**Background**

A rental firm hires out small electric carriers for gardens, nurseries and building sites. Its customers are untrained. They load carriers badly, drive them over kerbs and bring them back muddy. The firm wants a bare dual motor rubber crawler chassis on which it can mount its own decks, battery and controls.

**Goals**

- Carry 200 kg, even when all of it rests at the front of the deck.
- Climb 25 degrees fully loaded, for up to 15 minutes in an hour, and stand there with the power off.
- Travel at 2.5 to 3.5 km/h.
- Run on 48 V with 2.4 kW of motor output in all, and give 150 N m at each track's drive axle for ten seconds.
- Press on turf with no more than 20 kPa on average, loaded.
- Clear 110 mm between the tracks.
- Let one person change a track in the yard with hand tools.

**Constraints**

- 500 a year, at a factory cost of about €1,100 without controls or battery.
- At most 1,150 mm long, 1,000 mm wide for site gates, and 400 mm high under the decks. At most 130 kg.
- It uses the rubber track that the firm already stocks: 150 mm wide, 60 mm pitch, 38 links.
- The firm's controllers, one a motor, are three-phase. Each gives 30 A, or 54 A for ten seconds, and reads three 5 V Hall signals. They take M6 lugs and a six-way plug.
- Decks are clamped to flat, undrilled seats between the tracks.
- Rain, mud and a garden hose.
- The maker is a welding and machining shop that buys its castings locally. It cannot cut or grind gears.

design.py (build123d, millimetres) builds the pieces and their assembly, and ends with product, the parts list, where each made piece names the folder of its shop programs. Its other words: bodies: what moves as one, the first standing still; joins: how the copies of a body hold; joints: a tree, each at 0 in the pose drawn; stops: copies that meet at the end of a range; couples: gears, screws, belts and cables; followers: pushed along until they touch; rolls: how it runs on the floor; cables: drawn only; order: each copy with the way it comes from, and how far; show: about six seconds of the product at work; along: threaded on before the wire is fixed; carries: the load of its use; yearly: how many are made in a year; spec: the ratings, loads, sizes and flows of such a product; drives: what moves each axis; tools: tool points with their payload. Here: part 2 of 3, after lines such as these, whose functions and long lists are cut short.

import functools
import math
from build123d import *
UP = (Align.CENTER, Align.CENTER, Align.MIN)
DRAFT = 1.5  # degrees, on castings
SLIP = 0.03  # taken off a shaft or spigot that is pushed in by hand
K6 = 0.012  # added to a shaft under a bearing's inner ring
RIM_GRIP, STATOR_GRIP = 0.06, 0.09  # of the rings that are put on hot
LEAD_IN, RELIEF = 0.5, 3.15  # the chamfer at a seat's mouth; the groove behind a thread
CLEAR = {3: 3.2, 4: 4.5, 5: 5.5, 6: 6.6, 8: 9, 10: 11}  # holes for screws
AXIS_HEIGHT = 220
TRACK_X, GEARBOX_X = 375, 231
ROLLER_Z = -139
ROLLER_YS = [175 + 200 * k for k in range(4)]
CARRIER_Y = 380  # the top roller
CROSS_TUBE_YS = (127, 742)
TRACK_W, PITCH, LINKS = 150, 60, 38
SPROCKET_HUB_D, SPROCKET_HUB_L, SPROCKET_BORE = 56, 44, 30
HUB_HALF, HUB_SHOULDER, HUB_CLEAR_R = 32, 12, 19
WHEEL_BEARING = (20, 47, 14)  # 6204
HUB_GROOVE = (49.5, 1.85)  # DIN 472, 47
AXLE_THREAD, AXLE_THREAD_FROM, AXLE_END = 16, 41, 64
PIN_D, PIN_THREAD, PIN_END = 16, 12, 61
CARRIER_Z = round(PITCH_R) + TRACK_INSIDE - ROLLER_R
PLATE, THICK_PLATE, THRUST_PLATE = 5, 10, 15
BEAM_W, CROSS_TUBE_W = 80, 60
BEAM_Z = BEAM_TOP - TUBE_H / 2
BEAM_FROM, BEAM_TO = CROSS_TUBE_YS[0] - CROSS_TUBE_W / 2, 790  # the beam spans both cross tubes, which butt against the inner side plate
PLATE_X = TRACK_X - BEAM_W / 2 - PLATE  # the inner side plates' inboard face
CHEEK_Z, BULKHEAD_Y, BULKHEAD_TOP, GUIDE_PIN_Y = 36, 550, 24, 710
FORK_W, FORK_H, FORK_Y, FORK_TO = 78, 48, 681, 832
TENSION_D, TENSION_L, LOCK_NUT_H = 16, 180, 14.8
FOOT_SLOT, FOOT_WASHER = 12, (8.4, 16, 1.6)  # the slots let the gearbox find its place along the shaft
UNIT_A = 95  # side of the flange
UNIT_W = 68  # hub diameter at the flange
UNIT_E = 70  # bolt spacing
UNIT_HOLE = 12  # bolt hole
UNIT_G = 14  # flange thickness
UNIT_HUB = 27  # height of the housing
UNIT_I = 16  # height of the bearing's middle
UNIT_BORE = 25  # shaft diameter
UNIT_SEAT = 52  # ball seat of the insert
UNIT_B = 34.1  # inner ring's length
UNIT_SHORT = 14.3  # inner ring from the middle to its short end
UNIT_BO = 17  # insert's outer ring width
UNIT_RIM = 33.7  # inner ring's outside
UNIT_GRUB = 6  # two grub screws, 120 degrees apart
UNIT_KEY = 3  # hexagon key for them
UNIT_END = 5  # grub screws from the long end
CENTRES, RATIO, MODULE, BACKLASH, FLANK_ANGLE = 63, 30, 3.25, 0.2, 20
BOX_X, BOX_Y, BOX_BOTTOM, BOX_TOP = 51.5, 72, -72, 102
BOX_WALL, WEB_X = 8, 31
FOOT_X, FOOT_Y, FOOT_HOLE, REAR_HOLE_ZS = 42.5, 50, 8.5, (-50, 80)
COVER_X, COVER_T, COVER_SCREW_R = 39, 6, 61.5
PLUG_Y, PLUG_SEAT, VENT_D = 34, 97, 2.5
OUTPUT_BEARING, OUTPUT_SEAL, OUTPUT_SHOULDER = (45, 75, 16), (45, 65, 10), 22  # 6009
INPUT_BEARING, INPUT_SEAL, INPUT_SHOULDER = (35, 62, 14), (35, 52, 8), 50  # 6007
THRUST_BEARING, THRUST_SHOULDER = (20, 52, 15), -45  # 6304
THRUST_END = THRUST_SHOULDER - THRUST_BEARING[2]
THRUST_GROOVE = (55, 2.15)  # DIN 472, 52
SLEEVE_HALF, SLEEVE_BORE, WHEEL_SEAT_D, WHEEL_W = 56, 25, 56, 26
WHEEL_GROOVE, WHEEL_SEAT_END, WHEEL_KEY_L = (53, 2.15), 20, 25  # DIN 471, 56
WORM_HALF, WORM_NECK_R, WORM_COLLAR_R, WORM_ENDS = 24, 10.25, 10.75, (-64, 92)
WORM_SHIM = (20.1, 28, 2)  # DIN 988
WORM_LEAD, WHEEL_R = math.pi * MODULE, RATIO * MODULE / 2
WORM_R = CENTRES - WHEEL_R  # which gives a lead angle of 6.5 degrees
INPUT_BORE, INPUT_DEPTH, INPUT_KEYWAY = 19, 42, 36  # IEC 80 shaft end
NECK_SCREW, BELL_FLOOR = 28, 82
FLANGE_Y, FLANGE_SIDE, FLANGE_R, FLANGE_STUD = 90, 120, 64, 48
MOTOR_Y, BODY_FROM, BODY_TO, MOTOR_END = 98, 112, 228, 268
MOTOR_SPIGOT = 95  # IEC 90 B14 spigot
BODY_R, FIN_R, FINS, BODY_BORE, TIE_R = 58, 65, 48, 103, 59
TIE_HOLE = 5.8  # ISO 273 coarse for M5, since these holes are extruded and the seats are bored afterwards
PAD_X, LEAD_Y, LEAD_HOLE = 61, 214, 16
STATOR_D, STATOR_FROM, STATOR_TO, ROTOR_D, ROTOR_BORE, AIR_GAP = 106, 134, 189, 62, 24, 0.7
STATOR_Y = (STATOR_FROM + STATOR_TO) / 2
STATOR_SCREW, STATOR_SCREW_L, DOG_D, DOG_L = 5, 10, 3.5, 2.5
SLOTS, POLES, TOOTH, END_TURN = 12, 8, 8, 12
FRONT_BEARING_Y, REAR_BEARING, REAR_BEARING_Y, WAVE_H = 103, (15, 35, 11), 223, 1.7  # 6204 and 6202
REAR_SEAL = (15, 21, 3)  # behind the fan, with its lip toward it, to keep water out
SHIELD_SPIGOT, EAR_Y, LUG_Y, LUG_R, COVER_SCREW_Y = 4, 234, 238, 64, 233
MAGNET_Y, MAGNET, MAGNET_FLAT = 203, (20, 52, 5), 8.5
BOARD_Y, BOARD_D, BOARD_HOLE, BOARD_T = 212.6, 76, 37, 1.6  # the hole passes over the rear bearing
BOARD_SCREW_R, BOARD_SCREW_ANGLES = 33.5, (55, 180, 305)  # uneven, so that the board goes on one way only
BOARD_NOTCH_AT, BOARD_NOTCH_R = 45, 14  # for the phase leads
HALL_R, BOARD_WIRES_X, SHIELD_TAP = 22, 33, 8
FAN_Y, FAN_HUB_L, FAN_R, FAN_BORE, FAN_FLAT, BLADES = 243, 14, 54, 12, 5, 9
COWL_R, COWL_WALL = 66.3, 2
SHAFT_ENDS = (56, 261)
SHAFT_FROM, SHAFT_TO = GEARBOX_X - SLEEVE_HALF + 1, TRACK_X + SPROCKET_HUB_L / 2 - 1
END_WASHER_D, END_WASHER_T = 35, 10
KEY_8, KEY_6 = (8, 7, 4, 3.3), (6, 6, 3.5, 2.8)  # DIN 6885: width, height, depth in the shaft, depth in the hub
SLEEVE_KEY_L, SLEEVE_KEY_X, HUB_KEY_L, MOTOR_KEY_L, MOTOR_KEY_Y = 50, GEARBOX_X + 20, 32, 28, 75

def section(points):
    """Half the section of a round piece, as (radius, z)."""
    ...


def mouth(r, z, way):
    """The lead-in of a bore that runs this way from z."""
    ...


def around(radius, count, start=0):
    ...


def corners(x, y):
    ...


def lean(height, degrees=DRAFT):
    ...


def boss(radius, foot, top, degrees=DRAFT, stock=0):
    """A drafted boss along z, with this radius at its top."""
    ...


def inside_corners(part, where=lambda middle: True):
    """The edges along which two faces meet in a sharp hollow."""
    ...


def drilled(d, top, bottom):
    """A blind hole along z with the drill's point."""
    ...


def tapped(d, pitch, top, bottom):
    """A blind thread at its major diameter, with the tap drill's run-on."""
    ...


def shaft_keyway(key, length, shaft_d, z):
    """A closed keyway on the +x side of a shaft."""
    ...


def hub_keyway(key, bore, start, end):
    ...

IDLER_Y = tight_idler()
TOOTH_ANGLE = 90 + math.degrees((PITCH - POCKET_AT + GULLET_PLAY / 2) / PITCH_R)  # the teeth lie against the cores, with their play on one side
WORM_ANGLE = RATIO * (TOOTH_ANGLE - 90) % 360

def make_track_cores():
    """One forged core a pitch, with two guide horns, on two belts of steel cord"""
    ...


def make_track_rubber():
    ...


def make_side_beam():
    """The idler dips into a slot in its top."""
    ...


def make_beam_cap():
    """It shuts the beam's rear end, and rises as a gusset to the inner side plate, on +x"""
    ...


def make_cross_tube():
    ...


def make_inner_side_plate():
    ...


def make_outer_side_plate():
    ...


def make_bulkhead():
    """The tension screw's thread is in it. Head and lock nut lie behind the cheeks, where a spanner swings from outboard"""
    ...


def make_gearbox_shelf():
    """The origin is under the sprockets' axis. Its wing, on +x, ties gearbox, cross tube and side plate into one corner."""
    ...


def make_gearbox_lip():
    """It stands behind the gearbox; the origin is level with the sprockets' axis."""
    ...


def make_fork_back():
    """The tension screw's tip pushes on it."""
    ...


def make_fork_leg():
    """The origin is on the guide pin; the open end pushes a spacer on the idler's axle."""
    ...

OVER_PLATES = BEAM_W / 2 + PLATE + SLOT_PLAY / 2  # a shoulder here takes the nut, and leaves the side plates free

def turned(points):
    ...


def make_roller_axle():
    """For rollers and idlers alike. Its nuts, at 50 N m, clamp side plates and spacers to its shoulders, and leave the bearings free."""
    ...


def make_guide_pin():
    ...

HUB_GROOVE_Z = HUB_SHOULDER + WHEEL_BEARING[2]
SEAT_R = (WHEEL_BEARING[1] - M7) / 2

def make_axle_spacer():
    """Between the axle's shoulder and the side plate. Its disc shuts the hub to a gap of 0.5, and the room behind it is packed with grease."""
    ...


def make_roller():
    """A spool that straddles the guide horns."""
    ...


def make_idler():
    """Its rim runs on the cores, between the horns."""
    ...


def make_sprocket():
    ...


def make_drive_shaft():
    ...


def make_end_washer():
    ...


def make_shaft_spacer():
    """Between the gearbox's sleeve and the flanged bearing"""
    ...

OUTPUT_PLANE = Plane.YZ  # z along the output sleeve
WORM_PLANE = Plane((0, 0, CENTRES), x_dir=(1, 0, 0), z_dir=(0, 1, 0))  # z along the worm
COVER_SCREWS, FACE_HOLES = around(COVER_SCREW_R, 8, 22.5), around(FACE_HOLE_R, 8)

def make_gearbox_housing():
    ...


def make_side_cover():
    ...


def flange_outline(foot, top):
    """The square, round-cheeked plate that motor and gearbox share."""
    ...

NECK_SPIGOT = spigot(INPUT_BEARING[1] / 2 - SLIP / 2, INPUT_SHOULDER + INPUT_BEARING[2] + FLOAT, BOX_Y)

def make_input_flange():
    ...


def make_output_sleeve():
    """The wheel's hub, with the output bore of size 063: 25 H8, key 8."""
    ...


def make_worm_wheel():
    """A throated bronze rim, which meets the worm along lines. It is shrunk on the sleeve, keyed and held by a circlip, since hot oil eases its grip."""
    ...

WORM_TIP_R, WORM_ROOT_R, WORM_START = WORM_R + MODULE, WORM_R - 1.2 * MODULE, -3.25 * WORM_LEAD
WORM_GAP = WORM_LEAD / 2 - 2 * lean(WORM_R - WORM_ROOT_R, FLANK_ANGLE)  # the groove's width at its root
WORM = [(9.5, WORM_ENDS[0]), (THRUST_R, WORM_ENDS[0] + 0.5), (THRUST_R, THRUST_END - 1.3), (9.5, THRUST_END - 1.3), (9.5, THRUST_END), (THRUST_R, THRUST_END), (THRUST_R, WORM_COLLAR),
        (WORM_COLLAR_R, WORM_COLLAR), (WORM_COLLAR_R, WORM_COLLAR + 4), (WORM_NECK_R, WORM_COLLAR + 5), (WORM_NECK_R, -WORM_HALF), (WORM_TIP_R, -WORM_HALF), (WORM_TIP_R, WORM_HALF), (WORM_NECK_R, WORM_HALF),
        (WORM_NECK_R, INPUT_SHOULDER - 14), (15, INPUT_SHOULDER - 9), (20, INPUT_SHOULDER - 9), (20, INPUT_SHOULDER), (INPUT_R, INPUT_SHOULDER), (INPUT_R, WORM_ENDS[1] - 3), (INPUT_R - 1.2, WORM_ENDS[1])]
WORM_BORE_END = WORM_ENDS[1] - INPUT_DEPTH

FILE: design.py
WORM_RELIEF = (WORM_BORE_END + 1, WORM_ENDS[1] - INPUT_KEYWAY)
WORM_RELIEF_R = INPUT_BORE / 2 + KEY_6[3] + 0.2


def make_worm():
    """Single start, right hand; the motor's shaft is keyed into its hollow end. Flanks and journals are case hardened and ground."""
    start, rise = WORM_START, WORM_TIP_R + 0.5 - WORM_ROOT_R
    wide = WORM_GAP / 2 + lean(rise, FLANK_ANGLE)
    with BuildPart() as turn:
        sweep(section([(WORM_ROOT_R, start - WORM_GAP / 2), (WORM_ROOT_R + rise, start - wide), (WORM_ROOT_R + rise, start + wide), (WORM_ROOT_R, start + WORM_GAP / 2)]),
              path=Edge.make_helix(WORM_LEAD, WORM_LEAD, WORM_R, (0, 0, start)), is_frenet=True)
    with BuildPart() as worm:
        revolve(section([(0, WORM_ENDS[0]), *WORM, *mouth(INPUT_BORE / 2, WORM_ENDS[1], -1), (0, WORM_ENDS[1] - LEAD_IN)]), Axis.Z)
        for k in range(6):
            add(Pos(0, 0, k * WORM_LEAD) * turn.part, mode=Mode.SUBTRACT)
        add(drilled(INPUT_BORE - 0.5, WORM_ENDS[1], WORM_BORE_END), mode=Mode.SUBTRACT)
        with Locations((0, 0, WORM_RELIEF[0])):
            Cylinder(INPUT_BORE / 2, INPUT_DEPTH, align=UP, mode=Mode.SUBTRACT)
            Cylinder(WORM_RELIEF_R, WORM_RELIEF[1] - WORM_RELIEF[0], align=UP, mode=Mode.SUBTRACT)  # room for the keyway's chips
        add(hub_keyway(KEY_6, INPUT_BORE, WORM_ENDS[1] - INPUT_KEYWAY - 1, WORM_ENDS[1]), mode=Mode.SUBTRACT)
    return worm.part


# ======== Motor
TIES, BOARD_SCREWS = around(TIE_R, 4, 45), [around(BOARD_SCREW_R, 1, angle)[0] for angle in BOARD_SCREW_ANGLES]
BOARD_POSTS = [(y, x) for x, y in BOARD_SCREWS]  # the board faces the stator, with its notch toward the leads' boot
COWL_SCREWS = around(1, 4, -90)[:3]  # none on the side toward the track
STATOR_SEAT_R = (STATOR_D - STATOR_GRIP) / 2
SHIELD_R = STATOR_SEAT_R - SLIP


def body_outline():
    """Corners of the extrusion: fins, a rib round each tie screw, and a flat pad on +x for the leads."""
    points = []
    for k in range(FINS):
        if k in (FINS - 1, 0, 1):
            shape = [(BODY_R - 1.1, -11), (PAD_X, -11), (PAD_X, 11), (BODY_R - 1.1, 11)] if k == 0 else []
        elif k % (FINS // 4) == FINS // 8:
            shape = [(BODY_R - 0.2, -4.4), (FIN_R - 1, -4.6), (FIN_R, -3.2), (FIN_R, 3.2), (FIN_R - 1, 4.6), (BODY_R - 0.2, 4.4)]
        elif k % (FINS // 4) in (FINS // 8 - 1, FINS // 8 + 1):
            away = 1 if k % (FINS // 4) > FINS // 8 else -1
            shape = [(x, y + away * 1.2) for x, y in [(BODY_R, -1.6), (FIN_R, -1.2), (FIN_R, 1.2), (BODY_R, 1.6)]]
        else:
            shape = [(BODY_R, -2), (FIN_R, -1.5), (FIN_R, 1.5), (BODY_R, 2)]
        c, s = math.cos(k * math.tau / FINS), math.sin(k * math.tau / FINS)
        points += [(x * c - y * s, x * s + y * c) for x, y in shape]
    return points


BODY_SEATS = [*mouth(STATOR_SEAT_R, BODY_FROM, 1), (STATOR_SEAT_R, STATOR_TO), (BODY_BORE / 2, STATOR_TO),
              (BODY_BORE / 2, BODY_TO - SHIELD_SPIGOT - 1), (STATOR_SEAT_R, BODY_TO - SHIELD_SPIGOT - 1), *mouth(STATOR_SEAT_R, BODY_TO, -1)[::-1]]


def make_motor_body():
    with BuildPart() as body:
        with BuildSketch(Plane.XY.offset(BODY_FROM)):
            Polygon(*body_outline(), align=None)
            with Locations(*TIES):
                Circle(TIE_HOLE / 2, mode=Mode.SUBTRACT)
        extrude(amount=BODY_TO - BODY_FROM)
        revolve(section([(0, BODY_FROM), *BODY_SEATS, (0, BODY_TO)]), Axis.Z, mode=Mode.SUBTRACT)
        with Locations(Plane.YZ):
            with Locations((0, LEAD_Y)):
                Cylinder(LEAD_HOLE / 2, FIN_R, align=UP, mode=Mode.SUBTRACT)
            with Locations((0, STATOR_Y)):
                Cylinder(STATOR_SCREW / 2, FIN_R, align=UP, mode=Mode.SUBTRACT)  # M5: its dog clocks the stator, and holds it when the body is hot
    return body.part


FRONT_END = BODY_FROM + SHIELD_SPIGOT
FRONT_DISH = [(48.5, FRONT_END), (48, FRONT_BEARING_Y + 2), (46, FRONT_BEARING_Y), (32, FRONT_BEARING_Y), (30, FRONT_BEARING_Y + 2), (29.5, FRONT_END)]  # as cast
FRONT_SEAT = [*mouth(SEAT_R, FRONT_END, -1), (SEAT_R, FRONT_BEARING_Y), (19, FRONT_BEARING_Y), (19, FRONT_BEARING_Y - 1.5), (11, FRONT_BEARING_Y - 1.5), (11, MOTOR_Y - 3)]
FRONT_SPIGOTS = [((MOTOR_SPIGOT - SLIP) / 2 - 0.5, MOTOR_Y - 3), ((MOTOR_SPIGOT - SLIP) / 2, MOTOR_Y - 2.5), ((MOTOR_SPIGOT - SLIP) / 2, MOTOR_Y), (SHIELD_R, BODY_FROM), (SHIELD_R, FRONT_END - 0.5), (SHIELD_R - 0.5, FRONT_END)]


def make_front_shield():
    with BuildPart() as shield:
        add(flange_outline(MOTOR_Y, BODY_FROM))
        revolve(section([(0, MOTOR_Y - 3), *FRONT_SPIGOTS, (0, FRONT_END)]), Axis.Z)
        revolve(section(FRONT_DISH), Axis.Z, mode=Mode.SUBTRACT)
        revolve(section([(0, FRONT_END), *FRONT_SEAT, (0, MOTOR_Y - 3)]), Axis.Z, mode=Mode.SUBTRACT)
        with Locations(*corners(FLANGE_STUD, FLANGE_STUD)):
            Hole(4)  # M8
        with Locations(*TIES):
            Hole(2.5)  # M5
    return shield.part


REAR_START, REAR_FLOOR = BODY_TO - SHIELD_SPIGOT, REAR_BEARING_Y + REAR_BEARING[2] + WAVE_H
REAR_SEAT = [*mouth(REAR_BEARING[1] / 2, REAR_BEARING_Y, 1), (REAR_BEARING[1] / 2, REAR_FLOOR), (REAR_SEAL[1] / 2, REAR_FLOOR), *mouth(REAR_SEAL[1] / 2, FAN_Y - 3, -1)[::-1]]


def rear_shield_casting(stock=0):
    """A dished plate with ears for the tie screws, lugs for the fan cover and posts for the Hall board"""
    face = BODY_TO - stock
    with BuildPart() as shield:
        revolve(section([(0, REAR_BEARING_Y - stock), (21.5, REAR_BEARING_Y - stock), (21.8, BODY_TO + 0.5), (47, BODY_TO + 0.5), (48.5, BODY_TO - 1), (48.7, REAR_START - stock), (SHIELD_R - 0.5 + stock, REAR_START - stock),
                         (SHIELD_R + stock, REAR_START + 0.5), (SHIELD_R + 1.1 * stock, face), (BODY_R - 1, face), (BODY_R - 1.2, EAR_Y), (25, EAR_Y), (23, EAR_Y + 2), (22.7, FAN_Y - 3), (0, FAN_Y - 3)]), Axis.Z)
        with Locations(*TIES):
            add(boss(4.8, face, EAR_Y))
        with BuildSketch(Plane.XY.offset(face)):
            with PolarLocations(LUG_R - 7, 4):
                RectangleRounded(14 + 2 * lean(COVER_SCREW_Y - face), 12, 2)
        extrude(amount=LUG_Y - face, taper=DRAFT)
        with Locations(*BOARD_POSTS):
            add(boss(3.7, BODY_TO + 1, BOARD_Y, stock=stock))
        fillet(inside_corners(shield.part, lambda p: p.Z > BODY_TO + 0.1), 1)
    return shield.part


def make_rear_shield():
    with BuildPart() as shield:
        add(rear_shield_casting())
        revolve(section([(0, REAR_BEARING_Y), *REAR_SEAT, (0, FAN_Y - 3)]), Axis.Z, mode=Mode.SUBTRACT)
        with Locations(*[(x, y, EAR_Y) for x, y in TIES]):
            Hole(CLEAR[5] / 2)
        with Locations(*BOARD_POSTS):
            add(tapped(3, 0.5, BOARD_Y, BOARD_Y + SHIELD_TAP), mode=Mode.SUBTRACT)
        with Locations(*[Plane((0, 0, COVER_SCREW_Y), z_dir=(x, y, 0)) for x, y in COWL_SCREWS]):
            add(tapped(4, 0.7, LUG_R + 1, LUG_R - SHIELD_TAP), mode=Mode.SUBTRACT)
    return shield.part


FAN_CLIP_Y, FRONT_JOURNAL_R = FAN_Y + FAN_HUB_L, (WHEEL_BEARING[0] + K6) / 2
MOTOR_SHAFT = [((INPUT_BORE - SLIP) / 2 - 1, SHAFT_ENDS[0]), ((INPUT_BORE - SLIP) / 2, SHAFT_ENDS[0] + 1), ((INPUT_BORE - SLIP) / 2, MOTOR_Y - 3), (FRONT_JOURNAL_R, MOTOR_Y - 2), (FRONT_JOURNAL_R, FRONT_BEARING_Y + WHEEL_BEARING[2]),
               (13.5, FRONT_BEARING_Y + WHEEL_BEARING[2]), (13.5, STATOR_FROM), (ROTOR_BORE / 2 + 0.015, STATOR_FROM), (ROTOR_BORE / 2 + 0.015, MAGNET_Y - 2), (ROTOR_BORE / 2 - 0.5, MAGNET_Y), (MAGNET[0] / 2 - SLIP, MAGNET_Y),
               (MAGNET[0] / 2 - SLIP, REAR_BEARING_Y), ((REAR_BEARING[0] + K6) / 2, REAR_BEARING_Y), ((REAR_BEARING[0] + K6) / 2, FAN_Y - 0.5), (REAR_BEARING[0] / 2 - 0.5, FAN_Y), (FAN_BORE / 2 - SLIP, FAN_Y),
               (FAN_BORE / 2 - SLIP, FAN_CLIP_Y), (5.75, FAN_CLIP_Y), (5.75, FAN_CLIP_Y + 1.1), (FAN_BORE / 2 - SLIP, FAN_CLIP_Y + 1.1), (FAN_BORE / 2 - SLIP, SHAFT_ENDS[1] - 0.5), (FAN_BORE / 2 - 0.5, SHAFT_ENDS[1])]


def make_motor_shaft():
    """The rotor is pressed over its key, up to the collar. Keyway and magnet's flat are milled in one set-up, which sets the commutation"""
    with BuildPart() as shaft:
        revolve(section([(0, SHAFT_ENDS[0]), *MOTOR_SHAFT, (0, SHAFT_ENDS[1])]), Axis.Z)
        add([shaft_keyway(KEY_6, MOTOR_KEY_L, INPUT_BORE, MOTOR_KEY_Y), shaft_keyway(KEY_8, HUB_KEY_L, ROTOR_BORE, STATOR_Y)], mode=Mode.SUBTRACT)
        with Locations((MAGNET_FLAT - SLIP, 0, MAGNET_Y), (FAN_FLAT - SLIP, 0, FAN_Y)):
            Box(5, 20, 30, align=(Align.MIN, Align.CENTER, Align.MIN), mode=Mode.SUBTRACT)  # the flats clock the sensor magnet and drive the fan
    return shaft.part


def make_fan():
    """Straight blades, for either way of turning"""
    with BuildPart() as fan:
        add(boss(FAN_R, FAN_Y, FAN_Y + 2, 1))
        add(boss(8.5, FAN_Y, FAN_CLIP_Y, 1))
        with BuildSketch(Plane.XY.offset(FAN_Y + 2)):
            with PolarLocations(FAN_R - 17, BLADES):
                Rectangle(32, 1.8)
        extrude(amount=FAN_HUB_L, taper=0.7)
        fillet(inside_corners(fan.part), 0.6)
        with BuildSketch(Plane.XY.offset(FAN_Y)):
            Circle(FAN_BORE / 2)
            with Locations((FAN_FLAT, 0)):
                Rectangle(5, 20, align=(Align.MIN, Align.CENTER), mode=Mode.SUBTRACT)
        extrude(amount=FAN_HUB_L, taper=-0.6, mode=Mode.SUBTRACT)
    return fan.part


def cowl(inset):
    with BuildPart() as cup:
        add(boss(COWL_R - inset - lean(MOTOR_END - inset - BODY_TO, 1), BODY_TO, MOTOR_END - inset, 1))
        fillet(cup.edges().group_by(Axis.Z)[-1], 7 - inset)
    return cup.part


def fan_cover_moulding():
    with BuildPart() as cover:
        add(cowl(0))
        add(cowl(COWL_WALL), mode=Mode.SUBTRACT)
        with BuildSketch(Plane.XY.offset(MOTOR_END)):  # air slots
            with PolarLocations(36, 24):
                SlotOverall(32, 3.5)
        extrude(amount=-COWL_WALL, mode=Mode.SUBTRACT)
    return cover.part


def make_fan_cover():
    with BuildPart() as cover:
        add(fan_cover_moulding())
        with Locations(*[Plane((0, 0, COVER_SCREW_Y), z_dir=(x, y, 0)) for x, y in COWL_SCREWS]):
            Cylinder(CLEAR[4] / 2, 2 * COWL_R, align=UP, mode=Mode.SUBTRACT)
    return cover.part


def make_hall_board():
    """Three Hall latches face the sensor magnet, each in line with a tooth of the stator"""
    with BuildPart() as board:
        with BuildSketch():
            Circle(BOARD_D / 2)
            Circle(BOARD_HOLE / 2, mode=Mode.SUBTRACT)
            with Locations(*BOARD_SCREWS):
                Circle(CLEAR[3] / 2, mode=Mode.SUBTRACT)
            with Locations((0, BOARD_NOTCH_AT)):
                Circle(BOARD_NOTCH_R, mode=Mode.SUBTRACT)
        extrude(amount=BOARD_T)
    return board.part


# ======== Stator and rotor set, bought
BORE_R, YOKE_R = ROTOR_D / 2 + AIR_GAP, STATOR_D / 2 - 6


def make_stator():
    with BuildPart() as stator:
        with BuildSketch(Plane.XY.offset(STATOR_FROM)):
            Circle(BORE_R + 2)
            with PolarLocations(BORE_R, SLOTS, 180 / SLOTS):
                Rectangle(8, 2.5, mode=Mode.SUBTRACT)
            with PolarLocations((BORE_R + YOKE_R + 2) / 2, SLOTS):
                Rectangle(YOKE_R - BORE_R + 2, TOOTH)
            Circle(BORE_R, mode=Mode.SUBTRACT)
        extrude(amount=STATOR_TO - STATOR_FROM)
        revolve(section([(YOKE_R, STATOR_FROM), (STATOR_D / 2, STATOR_FROM), (STATOR_D / 2, STATOR_TO), (YOKE_R, STATOR_TO)]), Axis.Z)
        with Locations((PAD_X - STATOR_SCREW_L, 0, STATOR_FROM)):
            Box(STATOR_SCREW_L, DOG_D + 0.1, STATOR_TO - STATOR_FROM, align=(Align.MIN, Align.CENTER, Align.MIN), mode=Mode.SUBTRACT)  # behind the first tooth: it slides over the set screw's dog
    return stator.part


def make_windings():
    long = STATOR_TO - STATOR_FROM
    with BuildPart() as coil:
        with BuildSketch(Plane((BORE_R + 2.5, 0, STATOR_Y), x_dir=(0, 1, 0), z_dir=(1, 0, 0))):
            RectangleRounded(TOOTH + 9.6, long + 2 * END_TURN - 4, 8)
            Rectangle(TOOTH, long, mode=Mode.SUBTRACT)
        extrude(amount=YOKE_R - BORE_R - 3.5)
    with BuildPart() as windings:
        with PolarLocations(0, SLOTS):
            add(coil.part)
        revolve(section([(37, STATOR_TO + 8), (44, STATOR_TO + 8), (44, STATOR_TO + END_TURN), (37, STATOR_TO + END_TURN)]), Axis.Z)  # the laced links between the coils
    return windings.part


def make_rotor():
    with BuildPart() as rotor:
        with BuildSketch(Plane.XY.offset(STATOR_FROM)):
            Circle(ROTOR_D / 2)
            with PolarLocations(ROTOR_D / 2, POLES):
                Rectangle(6, 3, mode=Mode.SUBTRACT)  # gaps between the magnets
            with PolarLocations(22, POLES, 180 / POLES):
                Circle(3.5, mode=Mode.SUBTRACT)
            Circle(ROTOR_BORE / 2, mode=Mode.SUBTRACT)
        extrude(amount=STATOR_TO - STATOR_FROM)
        add(hub_keyway(KEY_8, ROTOR_BORE, STATOR_FROM, STATOR_TO), mode=Mode.SUBTRACT)  # under a gap between two poles
    return rotor.part


def make_sensor_magnet():
    """Its flat lies under a change of poles, as the rotor's keyway does."""
    with BuildPart() as magnet:
        with BuildSketch():
            Circle(MAGNET[1] / 2)
            Circle(MAGNET[0] / 2, mode=Mode.SUBTRACT)
            with Locations((MAGNET_FLAT, 0)):
                Rectangle(5, MAGNET[0], align=(Align.MIN, Align.CENTER))
        extrude(amount=MAGNET[2])
    return magnet.part


# ======== Standard parts
def ring(bore, outside, width):
    with BuildPart() as part:
        Cylinder(outside / 2, width, align=UP)
        Hole(bore / 2)
    return part.part


def race(bore, outside, width, gap):
    """Where the balls run in the inner ring's groove."""
    r, ball = (bore + 0.32 * (outside - bore)) / 2 + gap, 0.1 * (outside - bore) - gap
    return [(r, width / 2 - ball), (r - 0.8, width / 2 - ball / 2), (r - 0.8, width / 2 + ball / 2), (r, width / 2 + ball)]


def make_inner_ring(bore, outside, width):
    groove = race(bore, outside, width, 0)
    return turned([(bore / 2, 0.6), (bore / 2 + 0.6, 0), (groove[0][0], 0), *groove, (groove[0][0], width), (bore / 2 + 0.6, width), (bore / 2, width - 0.6)])


def make_outer_ring(bore, outside, width):
    """With the balls, and their cage or seals, which lie a little deep."""
    balls, land, r = race(bore, outside, width, 0.03), (outside - 0.3 * (outside - bore)) / 2, outside / 2
    return turned([(balls[0][0], 0.4), (land, 0.4), (land, 0), (r - 0.3, 0), (r, 0.3), (r, width - 0.3), (r - 0.3, width), (land, width), (land, width - 0.4), (balls[0][0], width - 0.4), *reversed(balls)])


def make_shaft_seal(d, outside, w):
    """The air side lies on z = 0."""
    r, h = d / 2, (outside - d) / 2
    case = [(0.93, 0), (1, 0.1), (1, 0.9), (0.93, 1), (0.76, 1), (0.72, 0.95), (0.72, 0.28)]
    lip = [(0.3, 0.28), (0.25, 0.42), (0.4, 0.6), (0.36, 0.88), (0.23, 0.95), (0, 0.72), (0.205, 0.28), (0, 0.1), (0, 0.04), (0.22, 0)]
    return turned([(r + a * h, b * w) for a, b in case] + [(r + a * w, b * w) for a, b in lip])


def make_end_cap():
    r = THRUST_BEARING[1] / 2
    return turned([(0, 0.6), (16, 0.6), (16.5, 0), (r - 0.5, 0), (r, 0.5), (r, 6.3), (r - 0.7, 7), (r - 2.5, 7), (r - 2.5, 2.2), (0, 2.2)])


def make_o_ring(bore):
    with BuildPart() as part:
        Torus(bore / 2 + 1, 1)
    return part.part


def make_bore_circlip(groove, thick, wide, lug, gap):
    with BuildPart() as clip:
        with BuildSketch():
            Circle(groove / 2 + wide)
            with Locations((0, -0.2 * wide)):
                Circle(groove / 2 - 0.8 * wide, mode=Mode.SUBTRACT)
            with Locations((0, -groove / 2)):
                Rectangle(gap + 11, 2 * lug)
            Circle(groove / 2, mode=Mode.INTERSECT)
            Rectangle(gap, groove, align=(Align.CENTER, Align.MAX), mode=Mode.SUBTRACT)
            with Locations(*[(s * (gap / 2 + 2.7), lug / 2 + 0.5 - groove / 2) for s in (-1, 1)]):
                Circle(1.25, mode=Mode.SUBTRACT)
        extrude(amount=thick)
    return clip.part


def make_shaft_circlip(groove, thick, wide, lug, gap):
    with BuildPart() as clip:
        with BuildSketch():
            with Locations((0, 0.2 * wide)):
                Circle(groove / 2 + 0.8 * wide)
            Rectangle(gap + 2 * lug, groove, align=(Align.CENTER, Align.MAX))
            Circle(groove / 2 + lug, mode=Mode.INTERSECT)
            Circle(groove / 2, mode=Mode.SUBTRACT)
            Rectangle(gap, 2 * groove, align=(Align.CENTER, Align.MAX), mode=Mode.SUBTRACT)
            with Locations(*[(s * (gap + lug) / 2, -math.sqrt((groove + lug) ** 2 - (gap + lug) ** 2) / 2) for s in (-1, 1)]):
                Circle(lug / 4, mode=Mode.SUBTRACT)
        extrude(amount=thick)
    return clip.part


def make_wave_washer():
    wave = (WAVE_H - 0.4) / 2
    rims = [Edge.make_spline([(x, y, wave + wave * math.cos(3 * math.atan2(y, x))) for x, y in around(r, 36)], periodic=True) for r in (14.5, 17.3)]
    with BuildPart() as washer:
        extrude(Face.make_surface_from_curves(*rims), amount=0.4, dir=(0, 0, 1))
    return washer.part


def make_key(key, length):
    with BuildPart() as part:
        with BuildSketch():
            SlotOverall(length, key[0])
        extrude(amount=key[1])
    return part.part


def hexagon(flats, height):
    with BuildPart() as part:
        with BuildSketch():
            RegularPolygon(flats / 2, 6, major_radius=False)
        extrude(amount=height)
        Cone(0.49 * flats + 1.732 * height, 0.49 * flats, height, align=UP, mode=Mode.INTERSECT)
    return part.part


def shank(d, length):
    return turned([(0, 0), (d / 2, 0), (d / 2, 0.6 - length), (d / 2 - 0.6, -length), (0, -length)])


def socket(flats, top, depth):
    with BuildPart() as part:
        with BuildSketch(Plane.XY.offset(top)):
            RegularPolygon(flats / 2, 6, major_radius=False)
        extrude(amount=-depth)
    return part.part


def make_hex_bolt(d, length, flats, head):
    with BuildPart() as bolt:
        add([hexagon(flats, head), shank(d, length)])
    return bolt.part


def make_cap_screw(d, length, head, key):
    with BuildPart() as screw:
        add([turned([(0, 0), (head / 2, 0), (head / 2, 0.9 * d), (head / 2 - 0.1 * d, d), (0, d)]), shank(d, length)])
        add(socket(key, d, 0.55 * d), mode=Mode.SUBTRACT)
    return screw.part


def make_pan_screw(d, length, head, high):
    with BuildPart() as screw:
        Cylinder(head / 2, high, align=UP)
        fillet(screw.edges().group_by(Axis.Z)[-1], 0.5 * high)
        add(shank(d, length))
        with Locations((0, 0, high)):
            Box(0.5 * head, 0.12 * head, high, mode=Mode.SUBTRACT)
            Box(0.12 * head, 0.5 * head, high, mode=Mode.SUBTRACT)
    return screw.part


def make_nut(d, flats, high):
    with BuildPart() as nut:
        add(hexagon(flats, high))
        Hole(d / 2)
    return nut.part


def make_flange_nut(d, flats, flange):
    with BuildPart() as nut:
        add([hexagon(flats, d), turned([(0, 0), (flange / 2, 0), (flange / 2, 0.15 * d), (flats / 2 - 0.1, 0.15 * d + 0.22 * (flange - flats)), (0, 0.3 * d)])])
        Hole(d / 2)
    return nut.part


def make_set_screw():
    with BuildPart() as screw:
        add([shank(STATOR_SCREW, STATOR_SCREW_L - DOG_L), shank(DOG_D, STATOR_SCREW_L)])
        add(socket(2.5, 0, 3), mode=Mode.SUBTRACT)
    return screw.part


def make_stud():
    with BuildPart() as stud:
        add(shank(8, 30))
        add(socket(4, 0, 5), mode=Mode.SUBTRACT)
    return stud.part


def make_oil_plug():
    """A breather: a membrane in its vent passes air, and stops oil and water."""
    with BuildPart() as plug:
        Cylinder(8.5, 3, align=UP)
        add(shank(12, 12))
        add(socket(6, 3, 7), mode=Mode.SUBTRACT)
        Hole(VENT_D / 2)
    return plug.part


def make_unit_housing():
    with BuildPart() as housing:
        with BuildSketch():
            RectangleRounded(UNIT_A, UNIT_A, (UNIT_A - UNIT_E) / 2)
        extrude(amount=UNIT_G)
        fillet(housing.edges().group_by(Axis.Z)[-1], 1.5)
        with Locations((0, 0, UNIT_G)):
            Cone(UNIT_W / 2 - 0.5, 0.46 * UNIT_W, UNIT_HUB - UNIT_G, align=(Align.CENTER, Align.CENTER, Align.MIN))
        with Locations(Pos(0, 0, (UNIT_G + UNIT_HUB) / 2 + 1) * Rot(0, 0, -90) * Rot(0, 90, 0)):  # the grease nipple
            Cylinder(3.5, UNIT_W / 2 + 4, align=(Align.CENTER, Align.CENTER, Align.MIN))
            Cylinder(2.2, UNIT_W / 2 + 8, align=(Align.CENTER, Align.CENTER, Align.MIN))
        with Locations((0, 0, UNIT_I)):
            Sphere(UNIT_SEAT / 2 + 0.05, mode=Mode.SUBTRACT)  # the insert swivels in this seat
        with Locations((0, 0, UNIT_I / 2)):
            Box(UNIT_SEAT + 0.1, UNIT_BO + 0.6, UNIT_I, mode=Mode.SUBTRACT)  # the insert goes in here, turned on edge
        Cylinder(0.42 * UNIT_A, 0.7 * UNIT_G, mode=Mode.SUBTRACT)  # the back is hollow
        with GridLocations(UNIT_E, UNIT_E, 2, 2):
            Cylinder(UNIT_HOLE / 2, 3 * UNIT_G, mode=Mode.SUBTRACT)
    return housing.part


def make_unit_outer_ring():
    with BuildPart() as ring:
        Sphere(UNIT_SEAT / 2)
        Cylinder(UNIT_SEAT, UNIT_BO, mode=Mode.INTERSECT)
        Cylinder(UNIT_RIM / 2 + 0.05, UNIT_BO, mode=Mode.SUBTRACT)
        with Locations((0, 0, -UNIT_BO / 2), (0, 0, UNIT_BO / 2)):
            Cylinder(0.2 * UNIT_RIM + 0.3 * UNIT_SEAT, 2.4, mode=Mode.SUBTRACT)  # the seals lie a little deep
    return Pos(0, 0, UNIT_I) * ring.part


def make_unit_inner_ring():
    with BuildPart() as ring:
        Cylinder(UNIT_RIM / 2, UNIT_B, align=(Align.CENTER, Align.CENTER, Align.MIN))
        chamfer(ring.edges().filter_by(GeomType.CIRCLE), 0.6)
        Cylinder(UNIT_BORE / 2, 3 * UNIT_B, mode=Mode.SUBTRACT)
        for turn in (-100, 20):
            side = Pos(0, 0, UNIT_B - UNIT_END) * Rot(0, 0, turn) * Pos(UNIT_RIM / 2, 0, 0) * Rot(0, 90, 0)
            with Locations(side):
                Cylinder(UNIT_GRUB / 2, 1.6, mode=Mode.SUBTRACT)  # a grub screw, just under the surface
            with BuildSketch(Plane(side)):
                RegularPolygon(UNIT_KEY / math.sqrt(3), 6)
            extrude(amount=-3, mode=Mode.SUBTRACT)
    return Pos(0, 0, UNIT_I - UNIT_SHORT) * ring.part


def make_lead_boot():
    """Its groove sits in the motor's wall; z = 0 is the pad. The leads fill its bore and are bonded in, and are laced to the windings."""
    r, bore = LEAD_HOLE / 2, 5.5
    return turned([(bore, -12.5), (r, -12.5), (r + 1, -10.7), (r, -10.7), (r, 0), (10.5, 0), (10.5, 4), (7, 27), (bore, 27)])


def make_hall_plug():
    """Six ways, with a latch on one side that keys it; the cable enters at z = 0."""
    with BuildPart() as plug:
        with BuildSketch():
            RectangleRounded(15, 11, 1)
        extrude(amount=22)
        with Locations((0, 6.5, 13)):
            Box(5, 2, 14)
        with Locations((0, 0, 22)):
            with GridLocations(4.2, 4.4, 3, 2):
                Box(3.2, 3.2, 20, mode=Mode.SUBTRACT)
    return plug.part


def make_ring_terminal():
    """The wire enters the sleeve at z = 0."""
    with BuildPart() as terminal:
        Cylinder(2.75, 10, align=UP)
        with BuildSketch(Plane.XZ):
            with Locations((0, 11)):
                Rectangle(5, 6)
            with Locations((0, 18)):
                Circle(5)
                Circle(3.2, mode=Mode.SUBTRACT)
        extrude(amount=0.85, both=True)
    return terminal.part


def make_cable_tie():
    with BuildPart() as tie:
        Cylinder(HANK_R + 1, 3.6)
        with Locations((0, -HANK_R - 2.5, 0)):
            Box(5, 4.5, 5.5)
        Hole(HANK_R)
    return tie.part


# ======== Places
def across(side, x, y, z, way=1, turn=0):
    """On that side, x from the middle: z points outboard (inboard if way is -1), and x is turned from forward toward up."""
    return Plane((side * x, y, AXIS_HEIGHT + z), x_dir=(0, math.cos(math.radians(turn)), math.sin(math.radians(turn))), z_dir=(side * way, 0, 0)).location


def ahead(x, y, z, way=1):
    """z points forward (back if way is -1), and y up."""
    return Plane((x, y, AXIS_HEIGHT + z), x_dir=(-way, 0, 0), z_dir=(0, way, 0)).location


def flat(side, x, y=0):
    """An upright plate whose middle is x from the chassis' middle."""
    return Plane((side * x - PLATE / 2, y, AXIS_HEIGHT), x_dir=(0, 1, 0), z_dir=(1, 0, 0)).location


def at(z, way=1, x=0, y=0):
    """A station on a piece's own axis."""
    return Pos(x, y, z) * Rot(0 if way > 0 else 180, 0, 0)


def key_seat(key, shaft_d, z):
    return Plane((shaft_d / 2 - key[2], 0, z), x_dir=(0, 0, 1), z_dir=(1, 0, 0)).location


GEARBOXES = [Pos(s * GEARBOX_X, 0, AXIS_HEIGHT) for s in (-1, 1)]
OUTPUTS = [g * OUTPUT_PLANE.location for g in GEARBOXES]
WORMS = [g * WORM_PLANE.location for g in GEARBOXES]
WHEELS = [p * Rot(0, 0, TOOTH_ANGLE) for p in OUTPUTS]
SPINDLES = [p * Rot(0, 0, WORM_ANGLE) for p in WORMS]
MOTORS = [WORMS[0], WORMS[1] * Rot(0, 0, 180)]  # the leads point inboard
SHAFTS = [across(s, 0, 0, 0, turn=TOOTH_ANGLE) for s in (-1, 1)]
UNITS = [across(s, PLATE_X, 0, 0, -1, -90 * s) for s in (-1, 1)]  # both grease nipples point forward
BOARDS = [m * Plane((0, 0, BOARD_Y), x_dir=(0, 1, 0), z_dir=(0, 0, -1)).location for m in MOTORS]
ROLLER_SPOTS = [(y, ROLLER_Z) for y in ROLLER_YS] + [(CARRIER_Y, CARRIER_Z)]
ROLLERS = [across(s, TRACK_X, y, z) for s in (-1, 1) for y, z in ROLLER_SPOTS]
IDLERS = [across(s, TRACK_X, IDLER_Y, 0) for s in (-1, 1)]
PINS = [across(s, TRACK_X, GUIDE_PIN_Y, 0) for s in (-1, 1)]
FEET = ([ahead(s * GEARBOX_X + w * FOOT_X, -BOX_Y, REAR_HOLE_ZS[0], -1) for s in (-1, 1) for w in (-1, 1)]
        + [g * at(BOX_BOTTOM, -1, w * FOOT_X, FOOT_Y) for g in GEARBOXES for w in (-1, 1)])  # z points from the gearbox into lip or shelf
BOOTS = [m * Plane((PAD_X, 0, LEAD_Y), x_dir=(0, 0, 1), z_dir=(1, 0, 0)).location for m in MOTORS]

# Each motor's leads are folded into a hank, and tied at its middle.
HANK_R, LEAD_D, HALL_D = 11, 4.5, 4
HANKS = [(Vector(-78, 202, AXIS_HEIGHT + 30), 18), (Vector(92, 196, AXIS_HEIGHT + 30), 28)]  # the tie, and degrees toward the middle
HANK_DROOP = 14
HALL_LOOP_R, HALL_LOOP_Y = 43, 225  # inside the motor
# Colour, diameter, layer in the hank, rear and front loop, and where it ends.
LEADS = [("yellow rubber", LEAD_D, 6.6, 64, 78, (-9, 38)), ("green rubber", LEAD_D, 2.2, 56, 84, (-22, 39)), ("blue rubber", LEAD_D, -2.2, 76, 72, (5, 38)), ("black rubber", HALL_D, -6.6, 70, 62, (32, 42))]


def in_hank(i, inboard, up, rearward):
    """A direction in the hank of motor i."""
    turn, droop, way = math.radians(HANKS[i][1]), math.radians(HANK_DROOP), 1 - 2 * i
    along = Vector(way * math.sin(turn) * math.cos(droop), -math.cos(turn) * math.cos(droop), -math.sin(droop))
    side = Vector(way * math.cos(turn), math.sin(turn), 0)
    return side * inboard + along.cross(side) * (way * up) + along * rearward


def lead_end(i, lead):
    _, _, layer, _, _, (inboard, rearward) = lead
    return Plane(HANKS[i][0] + in_hank(i, inboard, layer, rearward), x_dir=in_hank(i, rearward, 0, -inboard), z_dir=in_hank(i, inboard, 0, rearward))


if __name__ == "__main__":
    rubber, cores = make_track_rubber(), make_track_cores()
    beam, beam_cap, cross_tube, inner_plate, outer_plate = make_side_beam(), make_beam_cap(), make_cross_tube(), make_inner_side_plate(), make_outer_side_plate()

    bulkhead, shelf, lip, fork_back, fork_leg, guide_pin = make_bulkhead(), make_gearbox_shelf(), make_gearbox_lip(), make_fork_back(), make_fork_leg(), make_guide_pin()
    roller, roller_axle, axle_spacer, idler = make_roller(), make_roller_axle(), make_axle_spacer(), make_idler()
    sprocket, drive_shaft, end_washer, spacer = make_sprocket(), make_drive_shaft(), make_end_washer(), make_shaft_spacer()
    housing, side_cover, input_flange, sleeve, wheel, worm = make_gearbox_housing(), make_side_cover(), make_input_flange(), make_output_sleeve(), make_worm_wheel(), make_worm()
    body, front_shield, rear_shield, motor_shaft = make_motor_body(), make_front_shield(), make_rear_shield(), make_motor_shaft()
    fan, fan_cover, board, stator, windings, rotor = make_fan(), make_fan_cover(), make_hall_board(), make_stator(), make_windings(), make_rotor()
    inner = {size: make_inner_ring(*size) for size in (WHEEL_BEARING, OUTPUT_BEARING, INPUT_BEARING, THRUST_BEARING, REAR_BEARING)}
    outer = {size: make_outer_ring(*size) for size in inner}
    unit_housing, unit_outer, unit_inner = make_unit_housing(), make_unit_outer_ring(), make_unit_inner_ring()
    hub_clip, thrust_clip = make_bore_circlip(HUB_GROOVE[0], 1.75, 4.4, 6.4, 7.3), make_bore_circlip(THRUST_GROOVE[0], 2, 4.7, 6.7, 7.6)
    wheel_clip, worm_clip, fan_clip = make_shaft_circlip(WHEEL_GROOVE[0], 2, 5.5, 7.3, 6), make_shaft_circlip(19, 1.2, 2.6, 4, 3.6), make_shaft_circlip(11.5, 1, 1.8, 3.3, 3.3)
    output_seal, input_seal, rear_seal, end_cap = make_shaft_seal(*OUTPUT_SEAL), make_shaft_seal(*INPUT_SEAL), make_shaft_seal(*REAR_SEAL), make_end_cap()
    cover_ring, neck_ring, oil_plug, plug_washer = make_o_ring(106.4), make_o_ring(58.4), make_oil_plug(), ring(12, 15.5, 1.5)
    sleeve_key, hub_key, wheel_key, motor_key = make_key(KEY_8, SLEEVE_KEY_L), make_key(KEY_8, HUB_KEY_L), make_key(KEY_8, WHEEL_KEY_L), make_key(KEY_6, MOTOR_KEY_L)
    axle_nut, pin_nut, unit_nut = make_flange_nut(16, 24, 34.5), make_flange_nut(12, 18, 26), make_flange_nut(10, 15, 21.8)
    tension_screw, lock_nut, stud, stud_nut = make_hex_bolt(TENSION_D, TENSION_L, 24, 10), make_nut(TENSION_D, 24, LOCK_NUT_H), make_stud(), make_nut(8, 13, 6.8)
    foot_washer, worm_shim, set_screw, unit_screw = ring(*FOOT_WASHER), ring(*WORM_SHIM), make_set_screw(), make_cap_screw(10, 35, 16, 8)
    m10_bolt, foot_screw, cover_screw, neck_screw = make_hex_bolt(10, 30, 16, 6.4), make_cap_screw(8, 30, 13, 6), make_cap_screw(6, 16, 10, 5), make_cap_screw(6, 20, 10, 5)
    tie_screw, cowl_screw, board_screw = make_cap_screw(5, 130, 8.5, 4), make_pan_screw(4, 8, 8, 3.1), make_pan_screw(3, 8, 5.6, 2.4)
    wave_washer, magnet, boot = make_wave_washer(), make_sensor_magnet(), make_lead_boot()
    terminal, hall_plug, cable_tie = make_ring_terminal(), make_hall_plug(), make_cable_tie()

    assembly = Compound(children=[
        *[ahead(s * TRACK_X, (BEAM_FROM + BEAM_TO) / 2, BEAM_Z) * beam for s in (-1, 1)],  # Side beam
        *[ahead(s * TRACK_X, BEAM_FROM - PLATE / 2, 0, s) * at(-PLATE / 2) * beam_cap for s in (-1, 1)],  # Beam cap
        *[across(1, 0, y, BEAM_Z) * cross_tube for y in CROSS_TUBE_YS],  # Cross tube
        *[flat(s, PLATE_X + PLATE / 2) * inner_plate for s in (-1, 1)],  # Inner side plate
        *[flat(s, TRACK_X + (BEAM_W + PLATE) / 2) * outer_plate for s in (-1, 1)],  # Outer side plate
        *[ahead(s * TRACK_X, BULKHEAD_Y, 0) * bulkhead for s in (-1, 1)],  # Bulkhead
        *[g * Pos(0, 0, BOX_BOTTOM - THICK_PLATE / 2) * Rot(0, 90 - 90 * s, 0) * at(-THICK_PLATE / 2) * shelf for s, g in zip((-1, 1), GEARBOXES)],  # Gearbox shelf
        *[ahead(s * GEARBOX_X, -BOX_Y, 0, -1) * lip for s in (-1, 1)],  # Gearbox lip
        *[Pos(s * TRACK_X, 0, AXIS_HEIGHT) * rubber for s in (-1, 1)],  # Track rubber
        *[Pos(s * TRACK_X, 0, AXIS_HEIGHT) * cores for s in (-1, 1)],  # Track cores
        *[p * roller for p in ROLLERS],  # Roller
        *[p * roller_axle for p in ROLLERS + IDLERS],  # Roller axle
        *[p * at(0, w) * axle_spacer for p in ROLLERS + IDLERS for w in (-1, 1)],  # Axle spacer
        *[p * idler for p in IDLERS],  # Idler
        *[p * at(w * HUB_SHOULDER, w) * inner[WHEEL_BEARING] for p in ROLLERS + IDLERS for w in (-1, 1)],  # Wheel bearing inner ring
        *[p * at(w * HUB_SHOULDER, w) * outer[WHEEL_BEARING] for p in ROLLERS + IDLERS for w in (-1, 1)],  # Wheel bearing outer ring
        *[p * at(w * HUB_GROOVE_Z, w) * hub_clip for p in ROLLERS + IDLERS for w in (-1, 1)],  # Hub circlip
        *[p * at(w * (BEAM_W / 2 + PLATE), w) * axle_nut for p in ROLLERS + IDLERS for w in (-1, 1)],  # Axle nut
        *[ahead(s * TRACK_X, FORK_Y, 0) * fork_back for s in (-1, 1)],  # Fork back
        *[flat(s, TRACK_X + w * (FORK_W - PLATE) / 2, GUIDE_PIN_Y) * fork_leg for s in (-1, 1) for w in (-1, 1)],  # Fork leg
        *[p * guide_pin for p in PINS],  # Guide pin
        *[p * at(w * OVER_PLATES, w) * pin_nut for p in PINS for w in (-1, 1)],  # Guide pin nut
        *[ahead(s * TRACK_X, FORK_Y - TENSION_L, 0, -1) * tension_screw for s in (-1, 1)],  # Tension screw
        *[ahead(s * TRACK_X, BULKHEAD_Y, 0, -1) * lock_nut for s in (-1, 1)],  # Lock nut
        *[p * at(TRACK_X) * sprocket for p in SHAFTS],  # Sprocket
        *[p * drive_shaft for p in SHAFTS],  # Drive shaft
        *[p * key_seat(KEY_8, SLEEVE_BORE, SLEEVE_KEY_X) * sleeve_key for p in SHAFTS],  # Sleeve key
        *[p * key_seat(KEY_8, SPROCKET_BORE, TRACK_X) * hub_key for p in SHAFTS],  # Sprocket key
        *[p * at(GEARBOX_X + SLEEVE_HALF) * spacer for p in SHAFTS],  # Shaft spacer
        *[p * at(x, w) * end_washer for p in SHAFTS for x, w in ((SHAFT_FROM - 1, -1), (SHAFT_TO + 1, 1))],  # End washer
        *[p * at(x + w * END_WASHER_T, w) * m10_bolt for p in SHAFTS for x, w in ((SHAFT_FROM - 1, -1), (SHAFT_TO + 1, 1))],  # End bolt
        *[p * unit_housing for p in UNITS],  # Flange bearing housing
        *[p * unit_outer for p in UNITS],  # Flange bearing outer ring
        *[p * unit_inner for p in UNITS],  # Flange bearing inner ring
        *[p * at(-PLATE, -1, x, y) * unit_screw for p in UNITS for x, y in corners(UNIT_E / 2, UNIT_E / 2)],  # Flange bearing bolt
        *[p * at(UNIT_G, 1, x, y) * unit_nut for p in UNITS for x, y in corners(UNIT_E / 2, UNIT_E / 2)],  # Flange bearing nut
        *[g * housing for g in GEARBOXES],  # Gearbox housing
        *[p * side_cover for p in OUTPUTS],  # Side cover
        *[p * at((WEB_X + 0.5 + COVER_X) / 2) * cover_ring for p in OUTPUTS],  # Cover O-ring
        *[p * at(COVER_X + COVER_T, 1, x, y) * cover_screw for p in OUTPUTS for x, y in COVER_SCREWS],  # Cover screw
        *[p * sleeve for p in WHEELS],  # Output sleeve
        *[p * key_seat(KEY_8, WHEEL_SEAT_D, 0) * wheel_key for p in WHEELS],  # Wheel key
        *[p * wheel for p in WHEELS],  # Worm wheel
        *[p * at(WHEEL_W / 2) * wheel_clip for p in WHEELS],  # Wheel circlip
        *[p * at(w * OUTPUT_SHOULDER, w) * inner[OUTPUT_BEARING] for p in OUTPUTS for w in (-1, 1)],  # Output bearing inner ring
        *[p * at(w * OUTPUT_SHOULDER, w) * outer[OUTPUT_BEARING] for p in OUTPUTS for w in (-1, 1)],  # Output bearing outer ring
        *[p * at(w * BOX_X, -w) * output_seal for p in OUTPUTS for w in (-1, 1)],  # Output seal
        *[p * worm for p in SPINDLES],  # Worm
        *[p * at(INPUT_SHOULDER) * inner[INPUT_BEARING] for p in WORMS],  # Input bearing inner ring
        *[p * at(INPUT_SHOULDER) * outer[INPUT_BEARING] for p in WORMS],  # Input bearing outer ring
        *[p * at(THRUST_SHOULDER) * worm_shim for p in WORMS],  # Worm shim
        *[p * at(THRUST_END) * inner[THRUST_BEARING] for p in WORMS],  # Thrust bearing inner ring
        *[p * at(THRUST_END) * outer[THRUST_BEARING] for p in WORMS],  # Thrust bearing outer ring
        *[p * at(THRUST_END, -1) * thrust_clip for p in WORMS],  # Thrust circlip
        *[p * at(THRUST_END, -1) * worm_clip for p in WORMS],  # Worm circlip
        *[p * at(-BOX_Y) * end_cap for p in WORMS],  # End cap
        *[p * input_flange for p in WORMS],  # Input flange
        *[p * at((NECK_SPIGOT[0][1] + BOX_Y) / 2) * neck_ring for p in WORMS],  # Flange O-ring
        *[p * at(BELL_FLOOR - 1, -1) * input_seal for p in WORMS],  # Input seal
        *[p * at(BELL_FLOOR, 1, x, y) * neck_screw for p in WORMS for x, y in corners(NECK_SCREW, NECK_SCREW)],  # Flange screw
        *[g * Pos(0, PLUG_Y, PLUG_SEAT) * plug_washer for g in GEARBOXES],  # Plug washer
        *[g * Pos(0, PLUG_Y, PLUG_SEAT + 1.5) * oil_plug for g in GEARBOXES],  # Oil plug
        *[p * at(THICK_PLATE) * foot_washer for p in FEET],  # Foot washer
        *[p * at(THICK_PLATE + FOOT_WASHER[2]) * foot_screw for p in FEET],  # Foot screw
        *[p * body for p in MOTORS],  # Motor body
        *[p * front_shield for p in MOTORS],  # Front shield
        *[p * rear_shield for p in MOTORS],  # Rear shield
        *[p * stator for p in MOTORS],  # Stator
        *[p * windings for p in MOTORS],  # Windings
        *[p * Plane((PAD_X, 0, STATOR_Y), z_dir=(1, 0, 0)).location * set_screw for p in MOTORS],  # Stator screw
        *[p * rotor for p in SPINDLES],  # Rotor
        *[p * key_seat(KEY_8, ROTOR_BORE, STATOR_Y) * hub_key for p in SPINDLES],  # Rotor key
        *[p * motor_shaft for p in SPINDLES],  # Motor shaft
        *[p * key_seat(KEY_6, INPUT_BORE, MOTOR_KEY_Y) * motor_key for p in SPINDLES],  # Motor key
        *[p * at(FRONT_BEARING_Y) * inner[WHEEL_BEARING] for p in WORMS],  # Front bearing inner ring
        *[p * at(FRONT_BEARING_Y) * outer[WHEEL_BEARING] for p in WORMS],  # Front bearing outer ring
        *[p * at(REAR_BEARING_Y) * inner[REAR_BEARING] for p in WORMS],  # Rear bearing inner ring
        *[p * at(REAR_BEARING_Y) * outer[REAR_BEARING] for p in WORMS],  # Rear bearing outer ring
        *[p * at(REAR_FLOOR - WAVE_H) * wave_washer for p in WORMS],  # Wave washer
        *[p * at(FAN_Y - 3 - REAR_SEAL[2]) * rear_seal for p in WORMS],  # Rear seal
        *[p * at(MAGNET_Y) * magnet for p in SPINDLES],  # Sensor magnet
        *[p * board for p in BOARDS],  # Hall board
        *[p * at(BOARD_T, 1, x, y) * board_screw for p in BOARDS for x, y in BOARD_SCREWS],  # Board screw
        *[p * at(EAR_Y, 1, x, y) * tie_screw for p in MOTORS for x, y in TIES],  # Tie screw
        *[p * fan for p in SPINDLES],  # Fan
        *[p * at(FAN_CLIP_Y) * fan_clip for p in SPINDLES],  # Fan circlip
        *[p * fan_cover for p in MOTORS],  # Fan cover
        *[p * Plane((COWL_R * x, COWL_R * y, COVER_SCREW_Y), z_dir=(x, y, 0)).location * cowl_screw for p in MOTORS for x, y in COWL_SCREWS],  # Fan cover screw
        *[p * at(BODY_FROM - 30.5, -1, x, y) * stud for p in WORMS for x, y in corners(FLANGE_STUD, FLANGE_STUD)],  # Motor stud
        *[p * at(FLANGE_Y, -1, x, y) * stud_nut for p in WORMS for x, y in corners(FLANGE_STUD, FLANGE_STUD)],  # Motor nut
        *[p * boot for p in BOOTS],  # Lead boot
        *[lead_end(i, lead).location * terminal for i in (0, 1) for lead in LEADS[:3]],  # Ring terminal
        *[lead_end(i, LEADS[3]).location * hall_plug for i in (0, 1)],  # Hall plug
        *[Plane(HANKS[i][0], x_dir=in_hank(i, 1 - 2 * i, 0, 0), z_dir=in_hank(i, 0, 0, 1)).location * cable_tie for i in (0, 1)],  # Cable tie
    ])


# ======== The product. Copies are numbered left side first.
def one(name, i):
    return f"{name}-{i + 1}"


def some(name, i, count):
    return [f"{name}-{i * count + k + 1}" for k in range(count)]


def ones(i, *names):
    return [one(name, i) for name in names]


def rings(name, k):
    return ones(k, f"{name} bearing inner ring", f"{name} bearing outer ring")


def put(copies, way, travel, **more):
    return {"put": [copies] if isinstance(copies, str) else copies, "from": list(way), "travel": travel, **more}


def made(folder, material, finish, **more):
    return {"folder": folder, "material": material, "finish": finish, **more}


def bought(name, material, finish, grams, **more):
    return {"bought": name, "material": material, "finish": finish, "grams": grams, **more}


def bearing(name, title, inner_grams, outer_grams):
    return {f"{name} bearing inner ring": bought(title, "bearing steel 100Cr6", "bright steel", inner_grams), f"{name} bearing outer ring": bought(title, "bearing steel 100Cr6", "bright steel", outer_grams)}


def thread(male, d, pitch, start, end, x=0, y=0):
    return {"male": male, "d": d, "pitch": pitch, "from": [x, y, start], "to": [x, y, end]}


def flange_nut(d, pitch, grams):
    return bought(f"serrated flange nut M{d}, class 8, black, DIN 6923", "steel, class 8", "blackened steel", grams, threads=[thread(False, d, pitch, 0, d)])


def circlip(name, grams):
    return bought(name, "spring steel", "blackened steel", grams, flexible=True)


def threaded_ends(start, d, pitch, end):
    return [thread(True, d, pitch, w * start, w * end) for w in (-1, 1)]


STEEL, STRONG_STEEL, BLACK, ALLOY, SILVER = "mild steel S235", "structural steel S355", "#17181c paint", "aluminium A356", "#d4d7dd paint"
TRACK = f"rubber track {TRACK_W} x {PITCH} x {LINKS}, with forged cores and steel cords"
MOTOR_SET = "frameless brushless motor 106 x 55, 8 poles, 48 V 1200 W, 2850 rpm, 4 N m"
BEARING_UNIT = "flanged bearing unit UCF205, shaft 25, bolts 70 apart"
PIECES = {
    "Side beam": made("side_beam", STEEL, BLACK),
    "Beam cap": made("beam_cap", STEEL, BLACK),
    "Cross tube": made("cross_tube", STEEL, BLACK),
    "Inner side plate": made("inner_side_plate", STRONG_STEEL, BLACK),
    "Outer side plate": made("outer_side_plate", STRONG_STEEL, BLACK),
    "Bulkhead": made("bulkhead", STEEL, BLACK, threads=[thread(False, TENSION_D, 2, 0, THRUST_PLATE)]),
    "Gearbox shelf": made("gearbox_shelf", STEEL, BLACK),
    "Gearbox lip": made("gearbox_lip", STEEL, BLACK),
    "Fork back": made("fork_back", STEEL, BLACK),
    "Fork leg": made("fork_leg", STEEL, BLACK),
    "Guide pin": made("guide_pin", "steel C45", "zinc steel", threads=threaded_ends(OVER_PLATES + RELIEF, PIN_THREAD, 1.75, PIN_END)),
    "Roller": made("roller", "cast iron", BLACK),
    "Roller axle": made("roller_axle", "steel C45", "zinc steel", threads=threaded_ends(AXLE_THREAD_FROM, AXLE_THREAD, 2, AXLE_END)),
    "Axle spacer": made("axle_spacer", "steel C45", "zinc steel"),
    "Idler": made("idler", "cast iron", BLACK),
    "Sprocket": made("sprocket", "ductile iron", BLACK),
    "Drive shaft": made("drive_shaft", "alloy steel 42CrMo4", "blackened steel"),
    "End washer": made("end_washer", "steel C45", BLACK),
    "Shaft spacer": made("shaft_spacer", "steel C45", "zinc steel"),
    "Gearbox housing": made("gearbox_housing", ALLOY, SILVER),
    "Side cover": made("side_cover", ALLOY, SILVER),
    "Input flange": made("input_flange", ALLOY, SILVER),
    "Output sleeve": made("output_sleeve", "steel C45", "blackened steel"),
    "Motor body": made("motor_body", "aluminium 6063-T6", "aluminium",
                       threads=[{"male": False, "d": STATOR_SCREW, "pitch": 0.8, "from": [PAD_X, 0, STATOR_Y], "to": [STATOR_D / 2, 0, STATOR_Y]}]),
    "Front shield": made("front_shield", ALLOY, SILVER, threads=[thread(False, 8, 1.25, MOTOR_Y, BODY_FROM, *p) for p in corners(FLANGE_STUD, FLANGE_STUD)]
                         + [thread(False, 5, 0.8, MOTOR_Y, BODY_FROM, *p) for p in TIES]),
    "Rear shield": made("rear_shield", ALLOY, "aluminium"),
    "Motor shaft": made("motor_shaft", "steel C45", "bright steel"),
    "Fan": made("fan", "PA6-GF30", "black plastic"),
    "Fan cover": made("fan_cover", "ASA", "black plastic"),
    "Hall board": made("hall_board", "FR4", "green"),
    "Track rubber": bought(TRACK, "rubber NR", "#33343a rubber", 6000),
    "Track cores": bought(TRACK, "forged steel and steel cord", "blackened steel", 6500),
    "Worm": bought("worm shaft for size 063, 30:1, module 3.25, one start, bore 19, case hardened 58 HRC, flanks ground", "case-hardening steel 16MnCr5", "bright steel", 690),
    "Worm wheel": bought("throated worm wheel for size 063, module 3.25, 30 teeth, bore 56 H7 with keyway, tin bronze CuSn12Ni", "phosphor bronze", "bronze", 1210),
    "Worm shim": bought("shim ring 20 x 28 x 2, steel, DIN 988", "spring steel", "bright steel", 4.7),
    "Stator": bought(MOTOR_SET, "laminated silicon steel", "steel", 1450),
    "Windings": bought(MOTOR_SET, "copper, varnished", "copper", 700),
    "Rotor": bought(MOTOR_SET, "steel with neodymium magnets", "nickel", 920),
    "Sensor magnet": bought("ring magnet 52 x 20 x 5, bore with a flat, 8 poles on its face, ferrite", "ferrite", "dark grey", 44),
    # The bearings of wheels and motors are the sealed kind (2RS), greased for life. Those of the gearbox are open, so that its oil reaches them and the seals' lips.
    **bearing("Wheel", "BEARING 6204", 32, 74),
    **bearing("Front", "BEARING 6204", 32, 74),
    **bearing("Rear", "BEARING 6202", 14, 31),
    **bearing("Output", "ball bearing 6009, 45 x 75 x 16", 85, 160),
    **bearing("Input", "ball bearing 6007, 35 x 62 x 14", 52, 103),
    **bearing("Thrust", "ball bearing 6304, 20 x 52 x 15", 44, 100),
    "Flange bearing housing": bought(BEARING_UNIT, "cast iron", BLACK, 640),
    "Flange bearing outer ring": bought(BEARING_UNIT, "bearing steel 100Cr6 with rubber seals", "bright steel", 105),
    "Flange bearing inner ring": bought(BEARING_UNIT, "bearing steel 100Cr6", "bright steel", 86),
    "Output seal": bought("rotary shaft seal 45 x 65 x 10, type AS, nbr", "rubber NBR", "black rubber", 30),
    "Input seal": bought("rotary shaft seal 35 x 52 x 8, type AS, nbr", "rubber NBR", "black rubber", 19),
    "Rear seal": bought("rotary shaft seal 15 x 21 x 3, type G, nbr", "rubber NBR", "black rubber", 1),
    "End cap": bought("sealing end cap 52 x 7, nbr on steel", "rubber NBR", "black rubber", 20),
    "Cover O-ring": {"bought": "ORING 106x2", "material": "rubber NBR", "finish": "black rubber"},
    "Flange O-ring": {"bought": "ORING 58x2", "material": "rubber NBR", "finish": "black rubber"},
    "Oil plug": bought("breather plug M12x1.5 with membrane vent, head as DIN 908, hexagon socket 6", STEEL, "zinc steel", 13, threads=[thread(True, 12, 1.5, 0, -12)]),
    "Plug washer": bought("flat sealing ring DIN 7603 12 x 15.5 x 1.5, copper, for M12", "copper", "copper", 1),
    "Hub circlip": circlip("bore circlip DIN 472 47 x 1.75, groove 49.5 x 1.85", 7.5),
    "Thrust circlip": circlip("bore circlip DIN 472 52 x 2, groove 55 x 2.15", 10),
    "Wheel circlip": circlip("shaft circlip DIN 471 56 x 2, groove 53 x 2.15", 12),
